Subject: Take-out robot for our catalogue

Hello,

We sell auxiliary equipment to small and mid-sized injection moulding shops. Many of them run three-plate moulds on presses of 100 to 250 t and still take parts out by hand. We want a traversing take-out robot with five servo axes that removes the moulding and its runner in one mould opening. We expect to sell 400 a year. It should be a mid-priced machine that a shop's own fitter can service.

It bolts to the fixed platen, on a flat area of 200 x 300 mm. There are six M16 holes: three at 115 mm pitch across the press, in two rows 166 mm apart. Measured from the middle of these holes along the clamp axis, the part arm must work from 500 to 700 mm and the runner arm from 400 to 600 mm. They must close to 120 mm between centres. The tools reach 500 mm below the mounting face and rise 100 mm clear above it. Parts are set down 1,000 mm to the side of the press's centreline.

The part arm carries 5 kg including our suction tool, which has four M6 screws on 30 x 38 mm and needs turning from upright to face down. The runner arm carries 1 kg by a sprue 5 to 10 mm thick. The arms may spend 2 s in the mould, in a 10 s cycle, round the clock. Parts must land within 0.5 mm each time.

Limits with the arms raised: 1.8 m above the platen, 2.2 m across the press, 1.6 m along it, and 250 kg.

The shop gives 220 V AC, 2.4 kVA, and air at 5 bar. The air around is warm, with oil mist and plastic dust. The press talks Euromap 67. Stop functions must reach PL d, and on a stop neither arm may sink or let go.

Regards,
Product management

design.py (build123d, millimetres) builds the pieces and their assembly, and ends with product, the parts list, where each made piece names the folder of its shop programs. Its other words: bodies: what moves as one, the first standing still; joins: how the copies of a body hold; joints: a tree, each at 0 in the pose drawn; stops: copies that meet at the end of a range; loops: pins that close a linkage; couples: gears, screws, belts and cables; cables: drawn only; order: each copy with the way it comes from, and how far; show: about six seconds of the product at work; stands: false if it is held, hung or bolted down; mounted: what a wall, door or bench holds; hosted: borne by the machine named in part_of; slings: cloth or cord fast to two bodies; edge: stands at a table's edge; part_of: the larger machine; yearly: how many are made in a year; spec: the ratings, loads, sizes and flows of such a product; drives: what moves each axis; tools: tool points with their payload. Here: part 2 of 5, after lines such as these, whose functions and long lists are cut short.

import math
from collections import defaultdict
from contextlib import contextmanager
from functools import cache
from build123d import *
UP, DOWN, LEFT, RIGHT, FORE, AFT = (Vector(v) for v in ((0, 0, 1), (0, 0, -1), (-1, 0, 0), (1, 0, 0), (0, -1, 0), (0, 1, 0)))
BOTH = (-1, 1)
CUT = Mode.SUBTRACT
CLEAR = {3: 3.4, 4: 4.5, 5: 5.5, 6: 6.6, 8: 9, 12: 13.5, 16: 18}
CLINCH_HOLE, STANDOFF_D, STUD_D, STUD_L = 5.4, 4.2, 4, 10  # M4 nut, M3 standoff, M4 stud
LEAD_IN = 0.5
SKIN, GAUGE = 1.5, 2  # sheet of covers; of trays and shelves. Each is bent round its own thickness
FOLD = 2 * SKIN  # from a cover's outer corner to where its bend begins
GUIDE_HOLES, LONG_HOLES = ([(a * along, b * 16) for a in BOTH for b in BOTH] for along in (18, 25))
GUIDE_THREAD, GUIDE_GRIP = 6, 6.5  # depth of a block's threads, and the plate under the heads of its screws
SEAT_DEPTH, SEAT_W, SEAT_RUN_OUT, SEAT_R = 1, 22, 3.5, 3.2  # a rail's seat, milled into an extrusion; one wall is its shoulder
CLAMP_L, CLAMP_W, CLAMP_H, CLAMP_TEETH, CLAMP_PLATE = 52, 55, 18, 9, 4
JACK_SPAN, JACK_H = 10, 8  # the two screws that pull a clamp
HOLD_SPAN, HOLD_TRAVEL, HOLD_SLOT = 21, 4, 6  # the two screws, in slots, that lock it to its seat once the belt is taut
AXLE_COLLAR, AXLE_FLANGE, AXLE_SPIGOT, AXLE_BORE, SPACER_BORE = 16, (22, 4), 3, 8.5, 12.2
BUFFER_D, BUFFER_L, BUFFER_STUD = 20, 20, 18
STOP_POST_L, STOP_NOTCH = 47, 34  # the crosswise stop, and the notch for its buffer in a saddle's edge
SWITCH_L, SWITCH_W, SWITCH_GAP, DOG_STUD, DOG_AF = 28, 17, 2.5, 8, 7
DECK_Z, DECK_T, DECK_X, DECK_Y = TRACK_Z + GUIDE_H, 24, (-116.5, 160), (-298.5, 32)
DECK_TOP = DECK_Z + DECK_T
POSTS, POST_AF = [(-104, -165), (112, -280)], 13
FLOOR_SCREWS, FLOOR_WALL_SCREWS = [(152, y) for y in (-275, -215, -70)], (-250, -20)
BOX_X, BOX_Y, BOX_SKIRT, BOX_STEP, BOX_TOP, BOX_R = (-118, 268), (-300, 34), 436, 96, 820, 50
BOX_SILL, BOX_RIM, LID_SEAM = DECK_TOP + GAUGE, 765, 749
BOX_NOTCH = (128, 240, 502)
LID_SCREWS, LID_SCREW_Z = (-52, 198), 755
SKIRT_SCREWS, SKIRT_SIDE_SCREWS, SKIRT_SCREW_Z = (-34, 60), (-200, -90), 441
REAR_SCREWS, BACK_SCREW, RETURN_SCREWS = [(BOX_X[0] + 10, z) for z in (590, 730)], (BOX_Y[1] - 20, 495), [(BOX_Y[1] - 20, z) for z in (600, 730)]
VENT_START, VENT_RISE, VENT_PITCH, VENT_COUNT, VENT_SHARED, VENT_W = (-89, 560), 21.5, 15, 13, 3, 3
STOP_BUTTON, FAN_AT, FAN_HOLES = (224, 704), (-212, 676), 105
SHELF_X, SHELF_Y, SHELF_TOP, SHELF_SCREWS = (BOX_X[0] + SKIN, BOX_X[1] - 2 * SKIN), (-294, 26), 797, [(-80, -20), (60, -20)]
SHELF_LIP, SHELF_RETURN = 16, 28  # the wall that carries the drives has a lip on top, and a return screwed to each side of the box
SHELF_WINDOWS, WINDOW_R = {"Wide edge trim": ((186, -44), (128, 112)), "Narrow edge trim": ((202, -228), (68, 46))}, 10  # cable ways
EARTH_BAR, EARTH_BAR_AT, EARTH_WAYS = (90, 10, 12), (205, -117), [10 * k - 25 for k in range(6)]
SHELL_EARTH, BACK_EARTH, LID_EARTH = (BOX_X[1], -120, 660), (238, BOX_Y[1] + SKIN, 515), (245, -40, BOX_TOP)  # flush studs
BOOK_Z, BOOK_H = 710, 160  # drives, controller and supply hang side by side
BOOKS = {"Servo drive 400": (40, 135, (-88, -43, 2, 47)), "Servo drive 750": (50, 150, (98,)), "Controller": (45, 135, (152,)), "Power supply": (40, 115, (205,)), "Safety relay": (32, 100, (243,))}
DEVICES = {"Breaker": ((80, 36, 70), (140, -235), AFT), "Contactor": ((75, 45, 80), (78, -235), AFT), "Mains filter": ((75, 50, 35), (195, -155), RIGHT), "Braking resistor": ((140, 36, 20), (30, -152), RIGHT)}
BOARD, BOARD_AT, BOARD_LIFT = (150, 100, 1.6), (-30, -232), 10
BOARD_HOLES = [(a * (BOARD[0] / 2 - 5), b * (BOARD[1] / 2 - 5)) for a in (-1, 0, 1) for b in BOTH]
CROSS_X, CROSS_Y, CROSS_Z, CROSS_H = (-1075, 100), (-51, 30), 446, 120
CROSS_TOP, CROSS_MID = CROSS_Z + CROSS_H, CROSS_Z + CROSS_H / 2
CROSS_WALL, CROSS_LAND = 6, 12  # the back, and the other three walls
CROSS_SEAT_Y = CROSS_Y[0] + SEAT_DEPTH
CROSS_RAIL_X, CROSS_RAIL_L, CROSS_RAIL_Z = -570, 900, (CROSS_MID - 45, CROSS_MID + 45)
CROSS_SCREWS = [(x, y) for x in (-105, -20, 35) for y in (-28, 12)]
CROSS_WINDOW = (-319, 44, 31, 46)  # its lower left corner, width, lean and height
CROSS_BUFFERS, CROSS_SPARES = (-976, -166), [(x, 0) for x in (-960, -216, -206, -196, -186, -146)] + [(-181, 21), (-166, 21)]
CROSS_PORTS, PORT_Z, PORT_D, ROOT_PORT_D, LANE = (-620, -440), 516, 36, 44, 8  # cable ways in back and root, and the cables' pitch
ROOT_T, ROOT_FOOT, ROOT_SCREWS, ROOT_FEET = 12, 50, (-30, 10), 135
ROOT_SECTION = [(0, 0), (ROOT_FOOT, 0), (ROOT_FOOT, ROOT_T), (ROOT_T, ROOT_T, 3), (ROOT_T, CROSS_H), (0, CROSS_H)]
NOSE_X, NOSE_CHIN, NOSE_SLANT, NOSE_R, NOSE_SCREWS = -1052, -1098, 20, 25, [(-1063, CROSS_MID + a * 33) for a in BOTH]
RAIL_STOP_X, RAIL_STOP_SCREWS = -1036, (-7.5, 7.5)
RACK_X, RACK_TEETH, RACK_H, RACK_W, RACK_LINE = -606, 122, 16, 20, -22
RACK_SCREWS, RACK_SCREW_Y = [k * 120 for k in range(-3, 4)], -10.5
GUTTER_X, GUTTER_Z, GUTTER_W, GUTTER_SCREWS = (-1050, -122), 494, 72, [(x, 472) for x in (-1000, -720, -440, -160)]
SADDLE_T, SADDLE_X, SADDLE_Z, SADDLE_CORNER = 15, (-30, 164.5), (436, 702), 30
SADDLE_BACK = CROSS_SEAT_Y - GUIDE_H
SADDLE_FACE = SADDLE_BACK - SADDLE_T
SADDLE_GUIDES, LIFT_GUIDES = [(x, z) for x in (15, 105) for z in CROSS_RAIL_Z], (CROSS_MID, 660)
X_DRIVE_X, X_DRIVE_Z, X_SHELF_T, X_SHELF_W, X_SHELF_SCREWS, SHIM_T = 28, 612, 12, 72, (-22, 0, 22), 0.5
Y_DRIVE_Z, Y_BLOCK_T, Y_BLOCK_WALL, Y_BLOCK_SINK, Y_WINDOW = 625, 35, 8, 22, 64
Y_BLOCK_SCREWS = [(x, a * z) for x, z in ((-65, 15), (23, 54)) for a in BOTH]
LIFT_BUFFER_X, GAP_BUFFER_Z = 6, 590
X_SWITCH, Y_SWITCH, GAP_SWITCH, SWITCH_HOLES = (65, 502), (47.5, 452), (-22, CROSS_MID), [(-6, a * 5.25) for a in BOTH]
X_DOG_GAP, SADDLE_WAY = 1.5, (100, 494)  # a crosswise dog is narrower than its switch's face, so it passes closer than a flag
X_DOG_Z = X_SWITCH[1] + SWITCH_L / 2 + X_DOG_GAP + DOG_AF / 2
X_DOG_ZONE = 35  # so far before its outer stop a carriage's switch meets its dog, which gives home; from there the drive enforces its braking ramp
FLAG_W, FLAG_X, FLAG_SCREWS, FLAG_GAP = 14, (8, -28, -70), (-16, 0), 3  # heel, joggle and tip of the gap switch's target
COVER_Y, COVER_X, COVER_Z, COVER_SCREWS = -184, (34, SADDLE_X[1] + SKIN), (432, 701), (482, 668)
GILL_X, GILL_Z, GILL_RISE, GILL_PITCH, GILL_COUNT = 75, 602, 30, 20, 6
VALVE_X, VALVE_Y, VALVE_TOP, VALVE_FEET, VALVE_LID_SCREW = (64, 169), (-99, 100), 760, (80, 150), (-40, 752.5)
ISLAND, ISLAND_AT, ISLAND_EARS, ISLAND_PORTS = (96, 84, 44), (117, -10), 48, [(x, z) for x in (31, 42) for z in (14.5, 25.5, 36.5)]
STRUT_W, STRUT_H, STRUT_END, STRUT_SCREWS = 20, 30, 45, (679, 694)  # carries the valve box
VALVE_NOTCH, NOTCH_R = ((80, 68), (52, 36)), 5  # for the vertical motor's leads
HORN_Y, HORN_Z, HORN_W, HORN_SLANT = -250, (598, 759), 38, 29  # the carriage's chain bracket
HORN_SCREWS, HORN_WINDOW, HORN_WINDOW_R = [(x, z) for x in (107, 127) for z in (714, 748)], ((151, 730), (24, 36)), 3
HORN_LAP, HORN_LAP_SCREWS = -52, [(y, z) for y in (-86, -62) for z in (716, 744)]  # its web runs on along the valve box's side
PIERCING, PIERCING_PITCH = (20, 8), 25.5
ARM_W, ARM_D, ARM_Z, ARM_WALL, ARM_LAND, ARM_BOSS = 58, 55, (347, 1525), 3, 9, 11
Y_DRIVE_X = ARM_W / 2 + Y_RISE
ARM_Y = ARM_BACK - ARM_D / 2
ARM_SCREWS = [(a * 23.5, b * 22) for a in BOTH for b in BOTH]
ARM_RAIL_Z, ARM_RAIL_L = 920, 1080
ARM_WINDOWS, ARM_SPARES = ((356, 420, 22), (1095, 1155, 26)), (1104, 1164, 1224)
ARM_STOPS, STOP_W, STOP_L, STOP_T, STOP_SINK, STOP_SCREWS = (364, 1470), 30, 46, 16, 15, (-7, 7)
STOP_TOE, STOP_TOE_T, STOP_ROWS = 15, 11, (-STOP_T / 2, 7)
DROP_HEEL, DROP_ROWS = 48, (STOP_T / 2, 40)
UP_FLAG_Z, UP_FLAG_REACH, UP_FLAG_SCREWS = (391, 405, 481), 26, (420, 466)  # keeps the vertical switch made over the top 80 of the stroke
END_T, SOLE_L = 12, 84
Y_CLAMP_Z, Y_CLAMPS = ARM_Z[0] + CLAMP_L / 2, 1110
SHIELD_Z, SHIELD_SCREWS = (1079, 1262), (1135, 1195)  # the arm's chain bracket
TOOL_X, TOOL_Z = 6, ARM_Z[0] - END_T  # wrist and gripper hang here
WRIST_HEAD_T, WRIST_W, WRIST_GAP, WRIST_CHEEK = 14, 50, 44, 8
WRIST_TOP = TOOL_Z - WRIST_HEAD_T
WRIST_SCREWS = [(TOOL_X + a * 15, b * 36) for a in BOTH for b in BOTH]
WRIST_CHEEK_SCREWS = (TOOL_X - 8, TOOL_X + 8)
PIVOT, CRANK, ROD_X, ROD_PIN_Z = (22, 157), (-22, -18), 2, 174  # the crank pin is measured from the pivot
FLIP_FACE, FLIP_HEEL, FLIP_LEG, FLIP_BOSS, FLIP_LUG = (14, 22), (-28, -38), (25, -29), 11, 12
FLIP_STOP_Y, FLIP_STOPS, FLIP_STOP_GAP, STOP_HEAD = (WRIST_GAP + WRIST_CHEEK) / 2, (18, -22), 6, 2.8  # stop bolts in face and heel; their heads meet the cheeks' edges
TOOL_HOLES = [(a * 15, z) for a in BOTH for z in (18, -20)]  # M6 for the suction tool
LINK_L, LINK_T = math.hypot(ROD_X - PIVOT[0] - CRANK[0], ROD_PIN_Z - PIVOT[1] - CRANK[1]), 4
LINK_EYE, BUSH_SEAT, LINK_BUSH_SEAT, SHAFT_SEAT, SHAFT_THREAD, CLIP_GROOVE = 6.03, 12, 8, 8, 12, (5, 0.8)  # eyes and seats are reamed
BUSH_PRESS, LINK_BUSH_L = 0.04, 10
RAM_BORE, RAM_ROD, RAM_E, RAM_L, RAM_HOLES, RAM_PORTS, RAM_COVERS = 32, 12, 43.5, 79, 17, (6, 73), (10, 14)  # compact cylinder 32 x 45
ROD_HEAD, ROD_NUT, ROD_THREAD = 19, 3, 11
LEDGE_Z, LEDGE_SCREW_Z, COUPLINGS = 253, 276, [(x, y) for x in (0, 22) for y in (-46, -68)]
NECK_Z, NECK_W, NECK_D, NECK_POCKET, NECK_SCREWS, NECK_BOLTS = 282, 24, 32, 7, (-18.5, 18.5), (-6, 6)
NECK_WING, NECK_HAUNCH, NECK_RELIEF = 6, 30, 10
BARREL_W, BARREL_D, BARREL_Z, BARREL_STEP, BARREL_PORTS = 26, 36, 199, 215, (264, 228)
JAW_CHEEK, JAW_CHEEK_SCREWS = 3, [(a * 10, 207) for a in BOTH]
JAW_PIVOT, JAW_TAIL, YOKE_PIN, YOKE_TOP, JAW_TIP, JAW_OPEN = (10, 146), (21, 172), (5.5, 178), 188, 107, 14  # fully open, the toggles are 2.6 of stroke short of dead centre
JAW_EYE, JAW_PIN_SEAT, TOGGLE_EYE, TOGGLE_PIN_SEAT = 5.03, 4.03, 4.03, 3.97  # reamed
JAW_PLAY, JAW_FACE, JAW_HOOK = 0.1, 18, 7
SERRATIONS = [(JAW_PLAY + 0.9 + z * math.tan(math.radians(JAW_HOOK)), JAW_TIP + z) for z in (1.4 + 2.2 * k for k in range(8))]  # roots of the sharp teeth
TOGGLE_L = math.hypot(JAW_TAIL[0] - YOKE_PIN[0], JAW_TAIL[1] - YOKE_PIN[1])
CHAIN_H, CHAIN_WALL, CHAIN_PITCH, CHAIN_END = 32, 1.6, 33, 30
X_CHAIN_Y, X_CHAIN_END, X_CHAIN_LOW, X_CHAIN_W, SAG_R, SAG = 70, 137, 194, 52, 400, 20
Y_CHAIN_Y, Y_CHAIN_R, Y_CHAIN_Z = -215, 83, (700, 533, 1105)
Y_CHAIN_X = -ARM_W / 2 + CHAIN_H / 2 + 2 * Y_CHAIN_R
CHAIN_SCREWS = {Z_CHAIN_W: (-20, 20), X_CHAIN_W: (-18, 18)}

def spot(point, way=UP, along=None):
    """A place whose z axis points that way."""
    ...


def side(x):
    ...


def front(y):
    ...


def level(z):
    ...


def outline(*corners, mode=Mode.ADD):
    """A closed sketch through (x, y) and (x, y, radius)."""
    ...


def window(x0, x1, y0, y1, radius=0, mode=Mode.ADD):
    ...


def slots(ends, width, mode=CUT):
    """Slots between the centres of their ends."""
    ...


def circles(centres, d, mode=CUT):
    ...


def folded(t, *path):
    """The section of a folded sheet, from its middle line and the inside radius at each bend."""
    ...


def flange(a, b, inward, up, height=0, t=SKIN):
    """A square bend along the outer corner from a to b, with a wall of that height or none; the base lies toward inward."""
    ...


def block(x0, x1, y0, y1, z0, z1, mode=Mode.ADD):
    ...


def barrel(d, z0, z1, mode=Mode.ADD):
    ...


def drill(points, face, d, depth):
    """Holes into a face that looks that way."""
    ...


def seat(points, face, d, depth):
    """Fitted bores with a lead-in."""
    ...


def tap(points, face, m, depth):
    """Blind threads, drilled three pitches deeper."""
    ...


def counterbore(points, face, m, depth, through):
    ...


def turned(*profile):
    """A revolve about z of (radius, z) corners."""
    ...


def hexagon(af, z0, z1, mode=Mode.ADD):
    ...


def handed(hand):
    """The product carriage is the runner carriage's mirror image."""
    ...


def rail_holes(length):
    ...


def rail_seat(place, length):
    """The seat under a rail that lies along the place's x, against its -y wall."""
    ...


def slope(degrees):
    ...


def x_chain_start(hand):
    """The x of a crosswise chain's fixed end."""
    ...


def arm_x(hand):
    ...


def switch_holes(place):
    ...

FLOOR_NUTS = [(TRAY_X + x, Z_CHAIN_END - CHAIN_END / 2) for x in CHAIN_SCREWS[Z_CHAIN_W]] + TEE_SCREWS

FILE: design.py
@cache
def make_box_floor():
    wall, z = BOX_X[1] - SKIN - GAUGE / 2, DECK_TOP + GAUGE / 2
    with BuildPart() as floor:
        with BuildSketch(front(CROSS_Y[1])):
            folded(GAUGE, (DECK_X[1] - 18, z), (wall, z, GAUGE), (wall, z + 22))
        extrude(amount=CROSS_Y[1] - DECK_Y[0] - 2)
        block(0, DECK_X[1] + 2, CROSS_Y[0] - 5, CROSS_Y[1], DECK_TOP, BOX_SILL, CUT)
        drill([(*p, BOX_SILL) for p in FLOOR_SCREWS], UP, CLEAR[5], GAUGE)
        drill([(*p, BOX_SILL) for p in FLOOR_NUTS], UP, CLINCH_HOLE, GAUGE)
        drill([(BOX_X[1] - SKIN, y, BOX_SILL + 12) for y in FLOOR_WALL_SCREWS], RIGHT, CLINCH_HOLE, GAUGE)
    return floor.part


def vent_slots():
    """Two rows of slanted slots, which run into one where the rows overlap."""
    x, z = VENT_START
    first = VENT_COUNT - VENT_SHARED
    reach = [(-VENT_RISE * (k >= first), VENT_RISE * (k < VENT_COUNT)) for k in range(first + VENT_COUNT)]
    return [[(x + k * VENT_PITCH + s, z + s) for s in ends] for k, ends in enumerate(reach)]


@cache
def make_box_shell():
    (x0, x1), (y0, y1), (n0, n1, notch) = BOX_X, BOX_Y, BOX_NOTCH
    crown, r = BOX_TOP - SKIN, BOX_R - SKIN
    with BuildPart() as shell:
        with BuildSketch(front(y0)):
            outline((x0 + FOLD, BOX_SKIRT), (BOX_STEP, BOX_SKIRT), (BOX_STEP, BOX_SILL), (n0, BOX_SILL), (n0, notch, 3), (n1, notch, 3), (n1, BOX_SILL), (x1 - FOLD, BOX_SILL),
                    (x1 - FOLD, BOX_RIM), (x0 + FOLD, BOX_RIM))
            slots(vent_slots(), VENT_W)
            circles([STOP_BUTTON], 22.3)  # IEC 60947-5-1 panel hole
            circles([(x, LID_SCREW_Z) for x in LID_SCREWS], CLINCH_HOLE)
            circles([(x, SKIRT_SCREW_Z) for x in SKIRT_SCREWS], CLEAR[4])
        extrude(amount=-SKIN)
        for x, inward, low in ((x0, RIGHT, BOX_SKIRT), (x1, LEFT, BOX_SILL)):
            flange((x, y0, low), (x, y0, BOX_RIM), inward, AFT)
            with BuildSketch(side(x)):
                outline((y0, low), (y1 + SKIN, low), (y1 + SKIN, crown, r), (y0, crown, r))
                window(y0 + FOLD, y1 - FOLD, low, crown, mode=Mode.INTERSECT)
                if x == x0:
                    window(CROSS_Y[0] - 1, y1, low, CROSS_TOP + 1, mode=CUT)
                    circles(RETURN_SCREWS + [(y, SKIRT_SCREW_Z) for y in SKIRT_SIDE_SCREWS], CLEAR[4])
                else:
                    circles([FAN_AT], 116)  # 120 mm fan
                    circles([(FAN_AT[0] + a * FAN_HOLES / 2, FAN_AT[1] + b * FAN_HOLES / 2) for a in BOTH for b in BOTH], CLEAR[4])
                    circles([BACK_SCREW, *RETURN_SCREWS, *[(y, BOX_SILL + 12) for y in FLOOR_WALL_SCREWS]], CLEAR[4])
            extrude(amount=SKIN, dir=inward)
        flange((x0, y1, CROSS_TOP + 9), (x0, y1, LID_SEAM - 4), FORE, RIGHT, 18)
        drill([(x, y1, z) for x, z in REAR_SCREWS], AFT, CLINCH_HOLE, SKIN)
        drill([SHELL_EARTH], RIGHT, STUD_D, SKIN)
    return shell.part


@cache
def make_box_back():
    x, y = BOX_X[1] - SKIN, BOX_Y[1] + SKIN
    with BuildPart() as back:
        with BuildSketch(front(BOX_Y[1])):
            window(BOX_X[0], x - FOLD, BOX_SILL, BOX_RIM)
            circles(REAR_SCREWS, CLEAR[4])
            circles([(x, LID_SCREW_Z) for x in LID_SCREWS], CLINCH_HOLE)
        extrude(amount=-SKIN)
        flange((x, y, BOX_SILL + 26), (x, y, BOX_RIM), LEFT, FORE, 32)
        drill([(x, *BACK_SCREW)], RIGHT, CLINCH_HOLE, SKIN)
        drill([(x, *p) for p in RETURN_SCREWS], RIGHT, CLEAR[4], SKIN)
        drill([BACK_EARTH], AFT, STUD_D, SKIN)
    return back.part


@cache
def make_box_lid():
    y0, y1, z, r = BOX_Y[0] - SKIN / 2, BOX_Y[1] + 1.5 * SKIN, BOX_TOP - SKIN / 2, BOX_R - SKIN
    with BuildPart() as lid:
        with BuildSketch(side(BOX_X[0])):
            folded(SKIN, (y0, LID_SEAM), (y0, z, r), (y1, z, r), (y1, LID_SEAM))
        extrude(amount=BOX_X[1] - BOX_X[0])
        drill([(x, y0 - SKIN, LID_SCREW_Z) for x in LID_SCREWS], FORE, CLEAR[4], y1 - y0 + 2 * SKIN)
        drill([LID_EARTH], UP, STUD_D, SKIN)
    return lid.part


def device_screws(name):
    (length, _, _), at, along = DEVICES[name]
    return [Vector(*at, CROSS_TOP + GAUGE) + along * (a * (length / 2 + 6)) for a in BOTH]


EARTH_BAR_SCREWS = [Vector(EARTH_BAR_AT[0] + a * (EARTH_BAR[0] / 2 - 6), EARTH_BAR_AT[1], CROSS_TOP + GAUGE) for a in BOTH]
SHELF_NUTS = [p for name in DEVICES for p in device_screws(name)] + EARTH_BAR_SCREWS
BOOK_NUTS = [(x, SHELF_Y[1], BOOK_Z + a * (BOOK_H / 2 - 5)) for _, _, xs in BOOKS.values() for x in xs for a in BOTH]
BOARD_FEET = [Vector(BOARD_AT[0] + x, BOARD_AT[1] + y, CROSS_TOP + GAUGE) for x, y in BOARD_HOLES]


@cache
def make_equipment_shelf():
    y0, y1, z, top = SHELF_Y[0] + GAUGE / 2, SHELF_Y[1] - GAUGE / 2, CROSS_TOP + GAUGE / 2, CROSS_TOP + GAUGE
    fold, lip = 2 * GAUGE, SHELF_TOP - GAUGE / 2
    with BuildPart() as shelf:
        with BuildSketch(side(SHELF_X[0] + fold)):
            folded(GAUGE, (y0, z + 14), (y0, z, GAUGE), (y1, z, GAUGE), (y1, lip, GAUGE), (SHELF_Y[1] - SHELF_LIP, lip))
        extrude(amount=SHELF_X[1] - SHELF_X[0] - 2 * fold)
        for x, inward in zip(SHELF_X, (RIGHT, LEFT)):
            flange((x, SHELF_Y[1], top + fold), (x, SHELF_Y[1], SHELF_TOP - GAUGE - fold), inward, FORE, SHELF_RETURN, GAUGE)
            drill([(x, *p) for p in RETURN_SCREWS], -inward, CLINCH_HOLE, GAUGE)
        with BuildSketch(level(CROSS_TOP)):
            for middle, size in SHELF_WINDOWS.values():
                with Locations(middle):
                    RectangleRounded(*size, WINDOW_R)
        extrude(amount=GAUGE, mode=CUT)
        drill([(*p, top) for p in POSTS + SHELF_SCREWS], UP, CLEAR[6], GAUGE)
        drill(SHELF_NUTS, UP, CLINCH_HOLE, GAUGE)
        drill(BOARD_FEET, UP, STANDOFF_D, GAUGE)
        drill(BOOK_NUTS, AFT, CLINCH_HOLE, GAUGE)
    return shelf.part


@cache
def make_shelf_post():
    length = CROSS_TOP - DECK_TOP
    with BuildPart() as post:
        hexagon(POST_AF, 0, length)
        tap([(0, 0, 0)], DOWN, 6, 14)
        tap([(0, 0, length)], UP, 6, 14)
    return post.part


@cache
def make_io_board():
    with BuildPart() as board:
        with BuildSketch():
            Rectangle(*BOARD[:2])
            circles(BOARD_HOLES, 3.2)
        extrude(amount=BOARD[2])
    return board.part


# ---------------------------------------------------------------- crosswise beam


CROSS_RAILS = [spot((CROSS_RAIL_X, CROSS_SEAT_Y, z), FORE, RIGHT) for z in CROSS_RAIL_Z]
X_OUT = {hand: hand * (x - arm_x(hand)) - BUFFER_D / 2 - COVER_X[1] for hand, x in zip(BOTH, CROSS_BUFFERS)}  # travel to the outer stops
X_DOGS = [(arm_x(hand) + hand * (X_SWITCH[0] + X_OUT[hand] - X_DOG_ZONE), CROSS_Y[0], X_DOG_Z) for hand in BOTH]


def cross_section():
    """Outside and inside of the extrusion, as (y, z, radius); it is thick under rails, stops, rack and root screws."""
    (y0, y1), z0, z1 = CROSS_Y, CROSS_Z + CROSS_LAND, CROSS_TOP - CROSS_LAND
    land, back = y0 + CROSS_LAND, y1 - CROSS_WALL
    return [(y0, CROSS_Z, 3), (y1, CROSS_Z, 3), (y1, CROSS_TOP, 3), (y0, CROSS_TOP, 3)], [(land, z0, 3), (back, z0, 3), (back, z1, 3), (land, z1, 3)]


@cache
def make_crosswise_beam():
    """Top, underside and both rail seats are milled true."""
    (y0, y1), (wx, ww, lean, wh) = CROSS_Y, CROSS_WINDOW
    outside, inside = cross_section()
    with BuildPart() as beam:
        with BuildSketch(side(CROSS_X[0])):
            outline(*outside)
            outline(*inside, mode=CUT)
        extrude(amount=CROSS_X[1] - CROSS_X[0])
        with BuildSketch(front(y0)):
            low, high = CROSS_MID - wh / 2, CROSS_MID + wh / 2
            outline((wx, low, 3.5), (wx + ww, low, 3.5), (wx + ww + lean, high, 3.5), (wx + lean, high, 3.5))
        extrude(amount=-CROSS_LAND, mode=CUT)
        for place in CROSS_RAILS:
            rail_seat(place, CROSS_RAIL_L)
        drill([(x, y1, PORT_Z) for x in CROSS_PORTS], AFT, PORT_D, CROSS_WALL)
        drill([(CROSS_RAIL_X + x, y0, z) for x in rail_holes(CROSS_RAIL_L) for z in CROSS_RAIL_Z], FORE, 5, CROSS_LAND + 4)
        drill([(RAIL_STOP_X + x, y0, CROSS_RAIL_Z[1]) for x in RAIL_STOP_SCREWS], FORE, 4, CROSS_LAND + 4)
        drill([(x, y0, CROSS_MID) for x in CROSS_BUFFERS], FORE, 8, CROSS_LAND)
        drill([(x, y0, CROSS_MID + z) for x, z in CROSS_SPARES] + X_DOGS + [(x, y0, z) for x, z in NOSE_SCREWS], FORE, 4, CROSS_LAND)
        drill([(x, y1, z) for x, z in NOSE_SCREWS], AFT, 4, CROSS_WALL)
        drill([(x, y1, z) for x, z in GUTTER_SCREWS], AFT, 5, CROSS_WALL)
        drill([(RACK_X + x, RACK_LINE + RACK_SCREW_Y, CROSS_TOP) for x in RACK_SCREWS], UP, 5, CROSS_LAND)
        drill([(*p, CROSS_TOP) for p in SHELF_SCREWS], UP, 6, CROSS_LAND)
        drill([(*p, CROSS_Z) for p in CROSS_SCREWS], DOWN, 8, CROSS_LAND)
        tap([(CROSS_X[1], y, CROSS_TOP - CROSS_LAND / 2) for y in ROOT_SCREWS], RIGHT, 6, 15)
    return beam.part


@cache
def make_root_bracket():
    """Holds the crosswise beam's tail down; the cables of both carriages leave through it."""
    with BuildPart() as bracket:
        with BuildSketch(front(CROSS_Y[1])):
            outline(*ROOT_SECTION)
        extrude(amount=CROSS_Y[1] - CROSS_Y[0])
        drill([(ROOT_T, sum(CROSS_Y) / 2, PORT_Z - CROSS_Z)], RIGHT, ROOT_PORT_D, ROOT_T)
        drill([(ROOT_T, y, CROSS_H - CROSS_LAND / 2) for y in ROOT_SCREWS], RIGHT, CLEAR[6], ROOT_T)
        drill([(ROOT_FEET - CROSS_X[1], y, ROOT_T) for y in ROOT_SCREWS], UP, CLEAR[8], ROOT_T)
    return bracket.part


def nose_path(inset):
    """The outline of the crosswise beam's cap, that far inside its skin."""
    low, high = CROSS_Z - 2 + inset, CROSS_TOP + 2 - inset
    chin = NOSE_CHIN + inset / math.cos(math.radians(NOSE_SLANT)) - inset * slope(NOSE_SLANT)
    return (NOSE_X, low), (chin, low), (chin - (high - low) * slope(NOSE_SLANT), high), (NOSE_X, high)


@cache
def make_nose_side():
    a, b, c, d = nose_path(0)
    with BuildPart() as plate:
        with BuildSketch(front(0)):
            outline(a, (*b, FOLD), (*c, NOSE_R), d)
            circles(NOSE_SCREWS, CLEAR[4])
        extrude(amount=SKIN)
    return plate.part


@cache
def make_nose_band():
    a, b, c, d = nose_path(SKIN / 2)
    with BuildPart() as band:
        with BuildSketch(front(CROSS_Y[1])):
            folded(SKIN, a, (*b, SKIN), (*c, NOSE_R - SKIN), d)
        extrude(amount=CROSS_Y[1] - CROSS_Y[0])
    return band.part


@cache
def make_rail_stop():
    with BuildPart() as stop:
        with BuildSketch():
            RectangleRounded(30, 16, 2)
        extrude(amount=16)
        counterbore([(x, 0, 16) for x in RAIL_STOP_SCREWS], UP, 4, 4.5, 16)
    return stop.part


@cache
def make_stop_post():
    """A carriage's buffer meets it end on, once the drive has braked from the dog."""
    r, bore = BUFFER_D / 2, AXLE_BORE / 2
    with BuildPart() as post:
        turned((bore, 0), (r, 0), (r, STOP_POST_L - LEAD_IN), (r - LEAD_IN, STOP_POST_L), (bore, STOP_POST_L))
    return post.part


GUTTER_NUTS = [(x_chain_start(h) + h * CHAIN_END / 2, X_CHAIN_Y + y) for h in BOTH for y in CHAIN_SCREWS[X_CHAIN_W]]


@cache
def make_chain_gutter():
    y0, y1, z = CROSS_Y[1] + GAUGE / 2, CROSS_Y[1] + GUTTER_W, GUTTER_Z - GAUGE / 2
    with BuildPart() as gutter:
        with BuildSketch(side(GUTTER_X[0])):
            folded(GAUGE, (y0, z - 32), (y0, z, GAUGE), (y1, z, GAUGE), (y1, z + 18))
        extrude(amount=GUTTER_X[1] - GUTTER_X[0])
        drill([(x, CROSS_Y[1], z) for x, z in GUTTER_SCREWS], FORE, CLEAR[5], GAUGE)
        drill([(*p, GUTTER_Z) for p in GUTTER_NUTS], UP, CLINCH_HOLE, GAUGE)
    return gutter.part


# ---------------------------------------------------------------- arm carriages

SADDLE_MID, X_BUFFER_X = SADDLE_BACK - SADDLE_T / 2, COVER_X[1] - BUFFER_L


def saddle_switches(hand, x=0, out=1):
    """Home and limit switches of the crosswise and vertical axes, and on the product carriage the one that keeps the arms apart."""
    switches = [spot((x + out * X_SWITCH[0], SADDLE_BACK, X_SWITCH[1]), AFT, UP), spot((x + out * Y_SWITCH[0], SADDLE_FACE, Y_SWITCH[1]), FORE, LEFT * out)]
    return switches + [spot((x + out * GAP_SWITCH[0], SADDLE_BACK, GAP_SWITCH[1]), AFT, LEFT * out)] * (hand < 0)


def saddle(hand):
    (x0, x1), (z0, z1), (low, high) = SADDLE_X, SADDLE_Z, (CROSS_MID + a * STOP_NOTCH / 2 for a in BOTH)
    with BuildPart() as plate:
        with BuildSketch(front(SADDLE_BACK)):
            outline((x0, z0, 3), (x1 - SADDLE_CORNER, z0), (x1, z0 + SADDLE_CORNER), (x1, low), (X_BUFFER_X, low, 6.5), (X_BUFFER_X, high, 6.5), (x1, high), (x1, z1), (x0, z1, 3))
            with Locations((Y_DRIVE_X, Y_DRIVE_Z)):
                RectangleRounded(Y_WINDOW, Y_WINDOW, 6.5, mode=CUT)
            circles([SADDLE_WAY], CLEAR[8])
        extrude(amount=SADDLE_T)
        counterbore([(x + a, SADDLE_FACE, z + b) for x, z in SADDLE_GUIDES for a, b in GUIDE_HOLES], FORE, 5, SADDLE_T - GUIDE_GRIP, SADDLE_T)
        counterbore([(b, SADDLE_BACK, z + a) for z in LIFT_GUIDES for a, b in GUIDE_HOLES], AFT, 5, SADDLE_T - GUIDE_GRIP, SADDLE_T)
        counterbore([(X_DRIVE_X + x, SADDLE_FACE, X_DRIVE_Z - X_SHELF_T / 2) for x in X_SHELF_SCREWS] + [(ISLAND_AT[0], SADDLE_FACE, z) for z in STRUT_SCREWS], FORE, 6, 6.5, SADDLE_T)
        drill([(Y_DRIVE_X + x, SADDLE_FACE, Y_DRIVE_Z + z) for x, z in Y_BLOCK_SCREWS], FORE, 6, SADDLE_T)
        drill([(p.X, SADDLE_FACE, p.Z) for place in saddle_switches(hand) for p in switch_holes(place)], FORE, 3, SADDLE_T)
        tap([(LIFT_BUFFER_X, SADDLE_MID, z1)], UP, 6, 20)
        tap([(LIFT_BUFFER_X, SADDLE_MID, z0)], DOWN, 6, 20)
        tap([(X_BUFFER_X, SADDLE_MID, CROSS_MID)], RIGHT, 6, 20)
        tap([(x, SADDLE_MID, z1) for x in VALVE_FEET], UP, 5, 12)
        tap([(x1, SADDLE_MID, z) for z in COVER_SCREWS], RIGHT, 4, 8)
        if hand > 0:
            drill([(x, SADDLE_FACE, GAP_SWITCH[1]) for x in FLAG_SCREWS], FORE, 4, SADDLE_T)
            tap([(x0, SADDLE_MID, GAP_BUFFER_Z)], LEFT, 6, 20)
        handed(hand)
    return plate.part


@cache
def make_gap_flag():
    """Slides over the other carriage's gap switch, 20 before the buffer meets it."""
    (heel, joggle, tip), base, blade = FLAG_X, SADDLE_BACK + GAUGE / 2, SADDLE_BACK + SWITCH_W + FLAG_GAP + GAUGE / 2
    with BuildPart() as flag:
        with BuildSketch(level(GAP_SWITCH[1])):
            folded(GAUGE, (heel, base), (joggle, base, GAUGE), (joggle, blade, GAUGE), (tip, blade))
        extrude(amount=FLAG_W / 2, both=True)
        drill([(x, SADDLE_BACK, GAP_SWITCH[1]) for x in FLAG_SCREWS], FORE, CLEAR[4], GAUGE)
    return flag.part


ISLAND_SCREWS = [(ISLAND_AT[0], ISLAND_AT[1] + a * ISLAND_EARS) for a in BOTH]


@cache
def make_valve_strut():
    top = SADDLE_Z[1]
    with BuildPart() as strut:
        block(-STRUT_W / 2, STRUT_W / 2, SADDLE_BACK, STRUT_END, top - STRUT_H, top)
        tap([(0, SADDLE_BACK, z) for z in STRUT_SCREWS], FORE, 6, 13)
        tap([(0, y, top) for _, y in ISLAND_SCREWS], UP, 4, 10)
    return strut.part


def cover(hand):
    """Guards the vertical drive; it is open toward the arm."""
    (x0, x1), (z0, z1), y = COVER_X, COVER_Z, COVER_Y
    corner, start, depth = SADDLE_CORNER + 2, 60, SADDLE_FACE - 1 - COVER_Y
    slant, setback = Vector(1, 0, 1).normalized(), FOLD * slope(22.5)
    gills = [((GILL_X, GILL_Z - k * GILL_PITCH), (GILL_X + GILL_RISE, GILL_Z + GILL_RISE - k * GILL_PITCH)) for k in range(GILL_COUNT)]
    stubs = [((GILL_X, GILL_Z + GILL_PITCH), (GILL_X + 8, GILL_Z + GILL_PITCH + 8)), tuple((GILL_X + s, GILL_Z + s - GILL_COUNT * GILL_PITCH) for s in (GILL_RISE - 8, GILL_RISE))]
    with BuildPart() as shell:
        with BuildSketch(front(y)):
            outline((x0, z0 + FOLD), (x1 - corner - setback, z0 + FOLD), (x1 - FOLD, z0 + corner + setback), (x1 - FOLD, z1 - FOLD), (x0 + 8, z1 - FOLD), (x0, z1 - FOLD - 8))
            slots(gills + stubs, VENT_W)
        extrude(amount=-SKIN)
        flange((start, y, z1), (x1 - FOLD, y, z1), DOWN, AFT, depth)
        flange((start, y, z0), (x1 - corner - setback, y, z0), UP, AFT, depth)
        flange(Vector(x1 - corner, y, z0) + slant * setback, Vector(x1, y, z0 + corner) - slant * setback, slant.rotate(Axis.Y, -90), AFT, depth)
        flange((x1, y, z0 + corner + setback), (x1, y, z1 - FOLD), LEFT, AFT, depth + SADDLE_T)
        drill([(x1, SADDLE_MID, z) for z in COVER_SCREWS], RIGHT, CLEAR[4], SKIN)
        with BuildSketch(side(x1)):  # lets the stop post through to the buffer
            window(CROSS_Y[0] - STOP_POST_L - 12, CROSS_Y[0], CROSS_MID - BUFFER_D / 2 - 3, CROSS_MID + BUFFER_D / 2 + 3, 4)
        extrude(amount=-SKIN, mode=CUT)
        handed(hand)
    return shell.part


VALVE_FLOOR = SADDLE_Z[1] + SKIN
VALVE_NUTS = [(X_CHAIN_END + CHAIN_END / 2, X_CHAIN_Y + y) for y in CHAIN_SCREWS[X_CHAIN_W]]


def valve_box(hand):
    (x0, x1), (y0, y1), z = VALVE_X, VALVE_Y, SADDLE_Z[1]
    high, chain = VALVE_TOP - z, X_CHAIN_Y - X_CHAIN_W / 2 - 2
    with BuildPart() as box:
        with BuildSketch(level(z)):
            window(x0 + FOLD, x1 - FOLD, y0 + FOLD, y1 - FOLD)
            with Locations(VALVE_NOTCH[0]):
                RectangleRounded(*VALVE_NOTCH[1], NOTCH_R, mode=CUT)
            circles(ISLAND_SCREWS, CLEAR[4])
            circles([(x, SADDLE_MID) for x in VALVE_FEET], CLEAR[5])
            circles(VALVE_NUTS, CLINCH_HOLE)
        extrude(amount=SKIN)
        for y, inward in ((y0, AFT), (y1, FORE)):
            flange((x0 + FOLD, y, z), (x1 - FOLD, y, z), inward, UP, high)
        for x, inward in ((x0, RIGHT), (x1, LEFT)):
            flange((x, y0 + FOLD, z), (x, chain, z), inward, UP, high)
            drill([(x, *VALVE_LID_SCREW)], -inward, CLINCH_HOLE, SKIN)
        drill([(x1, *p) for p in HORN_LAP_SCREWS], RIGHT, CLINCH_HOLE, SKIN)
        with BuildSketch(front(y0)):
            window(72, 98, 715, 750, 4)  # knock-out for a vacuum switch, on two tabs
            window(72 + SKIN, 98 - SKIN, 715 + SKIN, 750 - SKIN, 4 - SKIN, CUT)
            window(83.5, 86.5, 710, 755, mode=CUT)
            with Locations(HORN_WINDOW[0]):
                RectangleRounded(*HORN_WINDOW[1], HORN_WINDOW_R)
            circles(HORN_SCREWS, CLINCH_HOLE, Mode.ADD)
        extrude(amount=-SKIN, mode=CUT)
        handed(hand)
    return box.part

@cache
def make_valve_lid():
    w, z = (VALVE_X[1] - VALVE_X[0] + SKIN) / 2, VALVE_TOP + SKIN * 1.5
    with BuildPart() as lid:
        with BuildSketch(front(VALVE_Y[1])):
            folded(SKIN, (-w, z - 17), (-w, z, SKIN), (w, z, SKIN), (w, z - 17))
        extrude(amount=VALVE_Y[1] - VALVE_Y[0])
        for a in BOTH:  # the lips leave room for the horn's web
            block(a * (w - FOLD), a * (w + SKIN), VALVE_Y[0], HORN_LAP + 3, z - 17, z + SKIN, CUT)
        drill([(w + SKIN, *VALVE_LID_SCREW)], RIGHT, CLEAR[4], 2 * (w + SKIN))
    return lid.part


def piercings(x, top, count, angle):
    with Locations(*[(x, top - k * PIERCING_PITCH) for k in range(count)]):
        RectangleRounded(*PIERCING, 0.8, rotation=angle)


HORN_X = Y_CHAIN_X + CHAIN_H / 2 + GAUGE
HORN_NUTS = [(Y_CHAIN_Y + y, Y_CHAIN_Z[0] - CHAIN_END / 2) for y in CHAIN_SCREWS[X_CHAIN_W]]
SHIELD_NUTS = [(Y_CHAIN_Y + y, Y_CHAIN_Z[2] - CHAIN_END / 2) for y in CHAIN_SCREWS[X_CHAIN_W]]


def horn(hand):
    """Leads the tubes from the valve box forward and down into the vertical chain. Its web is screwed to the box's side, and an apron to its front."""
    x, y0, y1, (z0, z1), s, t, fold = HORN_X, HORN_Y, VALVE_Y[0], HORN_Z, HORN_SLANT, GAUGE, 2 * GAUGE
    slant, setback, under, inner, over = Vector(0, 1, 1).normalized(), fold * slope(22.5), 706, HORN_X - HORN_W, z1 - fold - 1
    tip, edge, middle = HORN_SCREWS[0][0] - 7, x - fold - 1, (HORN_SCREWS[0][0] + HORN_SCREWS[-1][0]) / 2
    with BuildPart() as bracket:
        with BuildSketch(side(x)):
            outline((y0 + fold, z0), (COVER_Y - 2, z0, 5), (COVER_Y - 2, under, 3), (HORN_LAP, under, 4), (HORN_LAP, over, 4), (y1 - fold, over), (y1 - fold, z1 - fold),
                    (y0 + s + setback, z1 - fold), (y0 + fold, z1 - s - setback))
            circles(HORN_NUTS, CLINCH_HOLE)
            circles(HORN_LAP_SCREWS, CLEAR[4])
        extrude(amount=-t)
        flange((x, y0, z0), (x, y0, z1 - s - setback), AFT, LEFT, HORN_W, t)
        flange(Vector(x, y0, z1 - s) + slant * setback, Vector(x, y0 + s, z1) - slant * setback, slant.rotate(Axis.X, -90), LEFT, HORN_W, t)
        flange((x, y0 + s + setback, z1), (x, y1 - fold, z1), DOWN, LEFT, HORN_W, t)
        flange((inner, y1, z1), (edge, y1, z1), FORE, DOWN, t=t)
        with BuildSketch(front(y1)):
            outline((tip, under, 3), (edge, under), (edge, z1 - fold), (inner, z1 - fold), (inner, over), (tip, over, 3))
            with Locations(HORN_WINDOW[0]):
                RectangleRounded(*HORN_WINDOW[1], HORN_WINDOW_R, mode=CUT)
            circles(HORN_SCREWS, CLEAR[4])
            slots([((middle - 1, HORN_SCREWS[-1][1] - 2), (middle + 1, HORN_SCREWS[-1][1] - 2))], 2.5)
        extrude(amount=t)
        with BuildSketch(front(y0)):
            piercings(x - HORN_W / 2 - 1, 700, 4, -45)
            outline((inner, z0), (inner + 18, z0), (inner, z0 + 18))
        extrude(amount=-t, mode=CUT)
        handed(hand)
    return bracket.part


def shield(hand):
    """Holds the vertical chain on the arm, and shields the tubes where they turn into it."""
    x, (z0, z1) = -ARM_W / 2 - SKIN, SHIELD_Z
    edge = x + HORN_W
    with BuildPart() as bracket:
        with BuildSketch(side(x)):
            outline((HORN_Y + FOLD, z0), (ARM_Y - 12, z0, 4), (ARM_Y - 12, z1, 4), (HORN_Y + FOLD, z1))
            circles(SHIELD_NUTS, CLINCH_HOLE)
            circles([(ARM_Y + ARM_SCREWS[0][1], z) for z in SHIELD_SCREWS], CLEAR[4])
        extrude(amount=SKIN)
        flange((x, HORN_Y, z0), (x, HORN_Y, z1), AFT, RIGHT, HORN_W)
        with BuildSketch(front(HORN_Y)):
            piercings(x + HORN_W / 2, 1235, 6, 45 * hand)
            outline((edge, z0), (edge, z0 + 15), (edge - 15, z0))
            outline((edge, z1), (edge - 17, z1), (edge, z1 - 17))
        extrude(amount=-SKIN, mode=CUT)
        handed(hand)
    return bracket.part


@cache
def make_product_saddle():
    return saddle(-1)


@cache
def make_runner_saddle():
    return saddle(1)


@cache
def make_product_cover():
    return cover(-1)


@cache
def make_runner_cover():
    return cover(1)


@cache
def make_product_valve_box():
    return valve_box(-1)


@cache
def make_runner_valve_box():
    return valve_box(1)


@cache
def make_product_chain_horn():
    return horn(-1)


@cache
def make_runner_chain_horn():
    return horn(1)


@cache
def make_product_chain_shield():
    return shield(-1)


@cache
def make_runner_chain_shield():
    return shield(1)


# ---------------------------------------------------------------- arms


def arm_section():
    """Outside and inside of the extrusion: three flutes in front, a screw boss in each corner, a land for the rail."""
    w, d = ARM_W / 2, ARM_D / 2
    flutes = [c for x in (-14.5, 0, 14.5) for c in ((x - 1, -d), (x, 0.6 - d), (x + 1, -d))]
    half = [(w - ARM_BOSS, ARM_WALL - d, 1), (w - ARM_BOSS, ARM_BOSS - d, 2), (w - ARM_WALL, ARM_BOSS - d, 1), (w - ARM_WALL, d - ARM_BOSS, 1), (w - ARM_BOSS, d - ARM_BOSS, 1), (w - ARM_BOSS - 2, d - ARM_LAND, 1)]
    return [(-w, -d, 1.5), *flutes, (w, -d, 1.5), (w, d, 1.5), (-w, d, 1.5)], half + [(-x, y, r) for x, y, r in half[::-1]]


@cache
def make_arm_profile():
    w, d, (bx, by) = ARM_W / 2, ARM_D / 2, ARM_SCREWS[-1]
    outside, inside = arm_section()
    with BuildPart() as arm:
        with BuildSketch(level(ARM_Z[0])):
            outline(*outside)
            outline(*inside, mode=CUT)
        extrude(amount=ARM_Z[1] - ARM_Z[0])
        with BuildSketch(front(-d)):
            for low, high, wide in ARM_WINDOWS:
                slots([((0, low + wide / 2), (0, high - wide / 2))], wide, Mode.ADD)
        extrude(amount=-ARM_WALL, mode=CUT)
        rail_seat(spot((0, d - SEAT_DEPTH, ARM_RAIL_Z), AFT, UP), ARM_RAIL_L)
        drill([(0, d, ARM_RAIL_Z + z) for z in rail_holes(ARM_RAIL_L)], AFT, 5, ARM_LAND)
        drill([(x, d, face + z) for face, rows in zip(ARM_STOPS, (STOP_ROWS, DROP_ROWS)) for z in rows for x in STOP_SCREWS], AFT, 6, ARM_LAND)
        tap([(bx, -d, z) for z in ARM_SPARES], FORE, 4, 5)
        for a in BOTH:  # both sides are tapped, so that one profile serves both arms
            drill([(a * w, -by, z) for z in SHIELD_SCREWS], RIGHT * a, 4, ARM_BOSS)
            tap([(a * w, by, z) for z in UP_FLAG_SCREWS], RIGHT * a, 4, 9)
            for z in (Y_CLAMP_Z, Y_CLAMP_Z + Y_CLAMPS):
                drill([(a * w, -HOLD_SPAN, z)], RIGHT * a, 5, ARM_BOSS + 0.5)
                tap([(a * w, HOLD_SPAN, z)], RIGHT * a, 5, 13)
        tap([(x, y, ARM_Z[0]) for x, y in ARM_SCREWS], DOWN, 5, 15)
        tap([(x, y, ARM_Z[1]) for x, y in ARM_SCREWS], UP, 5, 15)
    return arm.part


JACK_X = ARM_W / 2 + JACK_H


@cache
def make_arm_cap():
    """Its tongue takes the two screws that tighten the belt."""
    w, d, tongue = ARM_W / 2 + 2, ARM_D / 2 + 2, JACK_X + 7
    with BuildPart() as cap:
        with BuildSketch():
            outline((-w, -d, 3), (w, -d, 3), (w, -17, 5.5), (tongue, -17, 4), (tongue, 17, 4), (w, 17, 5.5), (w, d, 3), (-w, d, 3))
            circles([(JACK_X, a * JACK_SPAN) for a in BOTH], CLEAR[5])
        extrude(amount=END_T)
        counterbore([(x, y, END_T) for x, y in ARM_SCREWS], UP, 5, 5.5, END_T)
    return cap.part


@cache
def make_arm_sole():
    """Closes the arm's foot; it is tapped for the wrist and for the gripper."""
    with BuildPart() as sole:
        with BuildSketch():
            window(-ARM_W / 2 - 3, ARM_W / 2 + CLAMP_H + 1, -SOLE_L / 2, SOLE_L / 2, 3)
            circles(WRIST_SCREWS + [(TOOL_X + x, 0) for x in NECK_SCREWS], 5)
        extrude(amount=END_T)
        counterbore([(x, y, 0) for x, y in ARM_SCREWS] + [(JACK_X, a * JACK_SPAN, 0) for a in BOTH], DOWN, 5, 5.5, END_T)
    return sole.part


def stop_block(post, foot, foot_t, rows):
    with BuildPart() as stop:
        with BuildSketch():
            window(-STOP_W / 2, STOP_W / 2, *foot, 2)
        extrude(amount=STOP_L)
        block(-STOP_W / 2, STOP_W / 2, post[1], foot[1], foot_t, STOP_L, CUT)
        counterbore([(x, rows[0], STOP_L) for x in STOP_SCREWS], UP, 6, STOP_SINK, STOP_L)
        drill([(x, rows[1], foot_t) for x in STOP_SCREWS], UP, CLEAR[6], foot_t)
    return stop.part


@cache
def make_arm_stop():
    """Ends the arm's rise. The buffer meets its face at y = 0, and the screws in its toe keep it from tipping."""
    return stop_block((-STOP_T, 0), (-STOP_T, STOP_TOE), STOP_TOE_T, STOP_ROWS)


@cache
def make_drop_stop():
    """Catches the sinking arm on its face at y = 0. With its long heel, a fall over the whole stroke (21 kN) asks 9.5 kN of a screw."""
    return stop_block((0, STOP_T), (0, DROP_HEEL), STOP_L - STOP_SINK, DROP_ROWS)


@cache
def make_up_flag():
    """Lies on the arm's side and stands out behind it; turned over, it serves the other arm."""
    (low, step, high), foot = UP_FLAG_Z, -ARM_BOSS
    with BuildPart() as flag:
        with BuildSketch(side(0)):
            outline((1, low, 2), (UP_FLAG_REACH, low, 2), (UP_FLAG_REACH, high, 2), (foot, high, 2), (foot, step, 2), (1, step, 2))
            circles([(ARM_SCREWS[-1][1] - ARM_D / 2, z) for z in UP_FLAG_SCREWS], CLEAR[4])
        extrude(amount=GAUGE / 2, both=True)
    return flag.part


# ---------------------------------------------------------------- wrist

RAM_SCREWS = [(ROD_X + a * RAM_HOLES, b * RAM_HOLES) for a in BOTH for b in BOTH]
WRIST_OUT = WRIST_GAP / 2 + WRIST_CHEEK


@cache
def make_wrist_head():
    t = WRIST_HEAD_T
    with BuildPart() as head:
        with BuildSketch():
            window(TOOL_X - WRIST_W / 2 - 4, TOOL_X + WRIST_W / 2 + 1, -SOLE_L / 2, SOLE_L / 2, 3)
        extrude(amount=t)
        counterbore([(x, y, 0) for x, y in WRIST_SCREWS], DOWN, 5, 5.5, t)
        counterbore([(x, y, t) for x, y in RAM_SCREWS], UP, 6, 6.5, t)
        counterbore([(x, a * (WRIST_OUT - WRIST_CHEEK / 2), t) for x in WRIST_CHEEK_SCREWS for a in BOTH], UP, 4, 6, t)
    return head.part


@cache
def make_wrist_cheek():
    """Cut away low down, where the tool plate's heel swings up."""
    x0, x1, waist, low = TOOL_X - WRIST_W / 2, PIVOT[0] + FLIP_FACE[0] - FLIP_STOP_GAP, PIVOT[0] + FLIP_HEEL[0] + FLIP_STOP_GAP, PIVOT[1] - 8
    with BuildPart() as cheek:
        with BuildSketch(front(0)):
            outline((x1, WRIST_TOP), (x0, WRIST_TOP), (x0, 210, 10), (waist, 190, 10), (waist, low, 12), (x1, low, 8))
            slots([((TOOL_X, 204), (TOOL_X, 226))], 16)
            circles([(x, LEDGE_SCREW_Z) for x, _ in COUPLINGS[::2]], 4)
        extrude(amount=WRIST_CHEEK / 2, both=True)
        for a in BOTH:
            seat([(PIVOT[0], a * WRIST_CHEEK / 2, PIVOT[1])], AFT * a, SHAFT_SEAT, WRIST_CHEEK / 2)
        tap([(x, 0, WRIST_TOP) for x in WRIST_CHEEK_SCREWS], UP, 4, 10)
    return cheek.part


FLIP_W = WRIST_GAP - 2.2  # over the boss, inside the bushes' flanges


@cache
def make_tool_plate():
    """An angle plate about its pivot: a boss for two bushes, and a lug for the links."""
    (back, face), (heel, sole), (top, toe), r = FLIP_FACE, FLIP_HEEL, FLIP_LEG, FLIP_BOSS
    with BuildPart() as plate:
        with BuildSketch(front(0)):
            outline((face, top, 2), (back, top, 2), (back, heel, 3.2), (toe, heel), (toe, sole, 2), (face, sole, 3))
        extrude(amount=WRIST_OUT, both=True)
        with BuildSketch(front(0)):
            outline((back + 1, r + 4), (back, r + 4), (back, r, 3.2), (-r, r, r), (-r, -r, r), (back, -r, 3.2), (back, -r - 4), (back + 1, -r - 4))
        extrude(amount=FLIP_W / 2, both=True)
        with BuildSketch(front(0)):
            outline((back + 1, -r), (toe, -r, 7), (toe, heel - 1), (back + 1, heel - 1))
            outline((0, -r), (0, 0), (-r, 0), (-r, -r, 3.2), (-r - 5, -r))
            circles([(-6, -20)], 12.5)
        extrude(amount=FLIP_LUG / 2, both=True)
        seat([(CRANK[0], -FLIP_LUG / 2, CRANK[1])], FORE, LINK_BUSH_SEAT, FLIP_LUG)
        for a in BOTH:
            seat([(0, a * FLIP_W / 2, 0)], AFT * a, BUSH_SEAT, FLIP_W / 2)
        drill([(face, y, z) for y, z in TOOL_HOLES], RIGHT, 6, face - back)
        drill([(face, a * FLIP_STOP_Y, FLIP_STOPS[0]) for a in BOTH], RIGHT, 4, face - back)
        drill([(FLIP_STOPS[1], a * FLIP_STOP_Y, sole) for a in BOTH], DOWN, 4, heel - sole)
    return plate.part


@cache
def make_wrist_shaft():
    end, shoulder, c = WRIST_OUT - 0.2, WRIST_GAP / 2, 0.3
    half = [(3.99 - c, end), (3.99, end - c), (3.99, shoulder), (4.98 - c, shoulder), (4.98, shoulder - c)]
    with BuildPart() as shaft:
        turned((0, end), *half, *[(r, -z) for r, z in half[::-1]], (0, -end))
        for a in BOTH:
            tap([(0, 0, a * end)], UP * a, 5, SHAFT_THREAD)
    return shaft.part


@cache
def make_rod_head():
    with BuildPart() as head:
        with BuildSketch(front(0)):
            outline((-7, ROD_HEAD), (-7, -7, 7), (7, -7, 7), (7, ROD_HEAD))
        extrude(amount=FLIP_LUG / 2, both=True)
        seat([(0, -FLIP_LUG / 2, 0)], FORE, LINK_BUSH_SEAT, FLIP_LUG)
        tap([(0, 0, ROD_HEAD)], UP, 6, ROD_THREAD - ROD_NUT + 0.5)
    return head.part


def link(length, width, thickness, hole):
    with BuildPart() as bar:
        with BuildSketch():
            slots([((0, 0), (length, 0))], width, Mode.ADD)
            circles([(0, 0), (length, 0)], hole)
        extrude(amount=thickness / 2, both=True)
    return bar.part


@cache
def make_wrist_link():
    return link(LINK_L, 12, LINK_T, LINK_EYE)


PIN_GRIP = FLIP_LUG + 2 * LINK_T + 0.6


@cache
def make_link_pin():
    """Grooved for a DIN 6799 clip of 5."""
    r, neck, groove, end = 2.99, CLIP_GROOVE[0] / 2, PIN_GRIP + CLIP_GROOVE[1], PIN_GRIP + 2.5
    with BuildPart() as pin:
        turned((0, -2), (4.2, -2), (4.5, -1.7), (4.5, 0), (r, 0), (r, PIN_GRIP), (neck, PIN_GRIP), (neck, groove), (r, groove), (r, end - 0.4), (r - 0.4, end), (0, end))
    return pin.part


@cache
def make_coupling_ledge():
    (x0, _), (x1, reach) = COUPLINGS[0], COUPLINGS[-1]
    y, z = -WRIST_OUT - GAUGE / 2, LEDGE_Z - GAUGE / 2
    with BuildPart() as ledge:
        with BuildSketch(side(x0 - 10)):
            folded(GAUGE, (y, LEDGE_SCREW_Z + 8), (y, z, GAUGE), (reach - 10, z))
        extrude(amount=x1 - x0 + 20)
        drill([(*p, LEDGE_Z) for p in COUPLINGS], UP, 10.3, GAUGE)
        drill([(x, -WRIST_OUT, LEDGE_SCREW_Z) for x in (x0, x1)], AFT, CLEAR[4], GAUGE)
    return ledge.part


# ---------------------------------------------------------------- runner gripper

JAW_GAP = BARREL_W - 2 * JAW_CHEEK
JAW_SHANK = 9


@cache
def make_gripper_neck():
    w, wing, d = NECK_W / 2, NECK_W, NECK_D / 2
    with BuildPart() as neck:
        with BuildSketch(front(0)):
            half = [(wing, TOOL_Z), (wing, TOOL_Z - NECK_WING), (w, TOOL_Z - NECK_HAUNCH, 8), (w, NECK_Z)]
            outline(*half, *[(-c[0], *c[1:]) for c in half[::-1]])
        extrude(amount=d, both=True)
        for a in BOTH:  # lightening pockets
            with BuildSketch(front(a * d)):
                outline((-9, 321, 1.6), (9, 321, 1.6), (0, 333, 1.6))
                for b in BOTH:
                    outline((b * 1.5, 318, 1.6), (b * 11, 318, 1.6), (b * 1.5, 301, 1.6))
                window(-7, 7, 287, 299, 1.6)
            extrude(amount=a * NECK_POCKET, mode=CUT)
        counterbore([(x, 0, TOOL_Z) for x in NECK_BOLTS], UP, 4, 25, TOOL_Z - NECK_Z)
        with BuildSketch(level(TOOL_Z - NECK_WING)):
            slots([((x, 0), (2 * x, 0)) for x in NECK_SCREWS], NECK_RELIEF, Mode.ADD)
        extrude(amount=-NECK_HAUNCH, mode=CUT)
        drill([(x, 0, TOOL_Z) for x in NECK_SCREWS], UP, CLEAR[5], NECK_WING)
    return neck.part


@cache
def make_gripper_cheek():
    """Carries the jaws' pins, and keeps the toggles on theirs."""
    d, wide, low = BARREL_D / 2, JAW_TAIL[0] + 4, JAW_PIVOT[1] - 8
    with BuildPart() as cheek:
        with BuildSketch(side(0)):
            outline((-d, BARREL_STEP), (-wide, JAW_TAIL[1] + 8, 10), (-wide, low, 8), (wide, low, 8), (wide, JAW_TAIL[1] + 8, 10), (d, BARREL_STEP))
            circles(JAW_CHEEK_SCREWS, CLEAR[4])
        extrude(amount=JAW_CHEEK / 2, both=True)
        seat([(JAW_CHEEK / 2, a * JAW_PIVOT[0], JAW_PIVOT[1]) for a in BOTH], RIGHT, JAW_PIN_SEAT, JAW_CHEEK)
    return cheek.part


@cache
def make_jaw_pin():
    """Its shoulders keep it between the cheeks."""
    r, neck, shoulder, end, c = JAW_EYE / 2 - 0.025, JAW_PIN_SEAT / 2 - 0.02, JAW_GAP / 2 - 0.05, BARREL_W / 2 - 0.2, 0.3
    half = [(neck - c, end), (neck, end - c), (neck, shoulder), (r, shoulder)]
    with BuildPart() as pin:
        turned((0, end), *half, *[(x, -z) for x, z in half[::-1]], (0, -end))
    return pin.part


@cache
def make_jaw():
    (py, pz), (ty, tz), wide = JAW_PIVOT, JAW_TAIL, BARREL_W / 2 - 0.5
    throat = (JAW_PLAY + JAW_FACE * slope(JAW_HOOK), JAW_TIP + JAW_FACE)
    with BuildPart() as jaw:
        with BuildSketch(side(0)):
            outline((JAW_PLAY, JAW_TIP), (7, JAW_TIP, 3), (py + 6, pz - 4, 10), (ty + 7, tz + 4.5, 4), (ty - 3, tz + 4.5, 4), (py - 6, pz + 2, 10), (py - 6, 130, 6), throat)
            for y, z in SERRATIONS:
                outline((y, z), (y - 2, z + 2), (y - 2, z - 2), mode=CUT)
        extrude(amount=wide, both=True)
        for a in BOTH:
            block(a * (JAW_GAP / 2 - 0.2), a * wide, -1, 30, pz - 11, tz + 10, CUT)
            block(a * JAW_SHANK / 2, a * wide, -1, 30, pz + 6, tz + 10, CUT)
            seat([(a * (JAW_GAP / 2 - 0.2), py, pz)], RIGHT * a, JAW_EYE, JAW_GAP / 2)
        seat([(JAW_SHANK / 2, ty, tz)], RIGHT, TOGGLE_PIN_SEAT, JAW_SHANK)
    return jaw.part


@cache
def make_yoke():
    y, z = YOKE_PIN
    with BuildPart() as yoke:
        with BuildSketch(side(0)):
            outline((-y - 4, YOKE_TOP, 2), (-y - 4, z - 4, 4), (y + 4, z - 4, 4), (y + 4, YOKE_TOP, 2))
        extrude(amount=JAW_SHANK / 2, both=True)
        seat([(JAW_SHANK / 2, a * y, z) for a in BOTH], RIGHT, TOGGLE_PIN_SEAT, JAW_SHANK)
        drill([(0, 0, YOKE_TOP)], UP, 4, YOKE_TOP - z + 4)
    return yoke.part


TOGGLE_T, TOGGLE_PIN_L = 5, 18


@cache
def make_toggle():
    return link(TOGGLE_L, 8, TOGGLE_T, TOGGLE_EYE)


# ---------------------------------------------------------------- bought: fasteners

CAP_HEADS = {3: (5.5, 2.5), 4: (7, 3), 5: (8.5, 4), 6: (10, 5), 8: (13, 6), 12: (18, 10), 16: (24, 14)}  # ISO 4762: head, key
BUTTON_HEADS = {3: (5.7, 1.65, 2), 4: (7.6, 2.2, 2.5), 5: (9.5, 2.75, 3), 6: (10.5, 3.3, 4)}  # ISO 7380: head, height, key
HEX_HEADS = {4: (7, STOP_HEAD), 5: (8, 3.5)}  # ISO 4017: across flats, height


def shank(m, length):
    tip = min(0.12 * m, 0.6)
    return (0, -length), (m / 2 - tip, -length), (m / 2, tip - length), (m / 2, 0)


@cache
def make_cap_screw(m, length):
    head, key = CAP_HEADS[m]
    with BuildPart() as screw:
        turned(*shank(m, length), (head / 2, 0), (head / 2, 0.9 * m), (head / 2 - 0.08 * m, m), (0, m))
        hexagon(key, 0.45 * m, m, CUT)
    return screw.part


@cache
def make_button_screw(m, length):
    head, high, key = BUTTON_HEADS[m]
    with BuildPart() as screw:
        turned(*shank(m, length), (head / 2, 0), (head / 2, 0.15 * high), (0.36 * head, 0.8 * high, 0.3 * head), (0.22 * head, high), (0, high))
        hexagon(key, 0.4 * high, high, CUT)
    return screw.part


@cache
def make_set_screw(m, length):
    with BuildPart() as screw:
        turned(*shank(m, length), (0, 0))
        hexagon(m / 2, -0.4 * length, 0, CUT)
    return screw.part


@cache
def make_hex_bolt(m, length):
    """Threaded up to the head."""
    flats, high = HEX_HEADS[m]
    with BuildPart() as bolt:
        turned(*shank(m, length), (0, 0))
        hexagon(flats, 0, high)
    return bolt.part


@cache
def make_ring(bore, d, high):
    """Washers, sleeves, bearing rings; with no bore, a dowel."""
    with BuildPart() as ring:
        barrel(d, 0, high)
        if bore:
            barrel(bore, 0, high, CUT)
    return ring.part


@cache
def make_nut(m, af, high):
    with BuildPart() as nut:
        hexagon(af, 0, high)
        barrel(m, 0, high, CUT)
    return nut.part


@cache
def make_lock_nut():
    """ISO 10511 M4."""
    with BuildPart() as nut:
        hexagon(7, 0, 3.2)
        barrel(6.4, 0, 5)
        barrel(4, 0, 5, CUT)
    return nut.part


@cache
def make_clinch_nut():
    with BuildPart() as nut:
        turned((2, -0.9), (CLINCH_HOLE / 2, -0.9), (CLINCH_HOLE / 2, 0), (3.95, 0), (3.95, 2), (2, 2))
    return nut.part


@cache
def make_dog(length):
    """A steel standoff as a switch's target."""
    with BuildPart() as dog:
        turned(*shank(4, DOG_STUD), (0, 0))
        hexagon(DOG_AF, 0, length)
        barrel(4, length - 7, length, CUT)
    return dog.part


@cache
def make_clip():
    with BuildPart() as clip:
        with BuildSketch():
            Circle(5.5)
            Circle(2.5, mode=CUT)
            outline((0, -2.05), (3, -2.05), (6, -3.4), (6, 3.4), (3, 2.05), (0, 2.05), mode=CUT)
        extrude(amount=0.7)
    return clip.part


@cache
def make_buffer():
    with BuildPart() as buffer:
        turned(*shank(6, BUFFER_STUD), (BUFFER_D / 2, 0), (BUFFER_D / 2, BUFFER_L, 1.5), (0, BUFFER_L))
    return buffer.part


@cache
def make_bush():
    r = (BUSH_SEAT + BUSH_PRESS) / 2
    with BuildPart() as bush:
        turned((5, -11), (r, -11), (r, 0), (9, 0), (9, 1), (5, 1))
    return bush.part
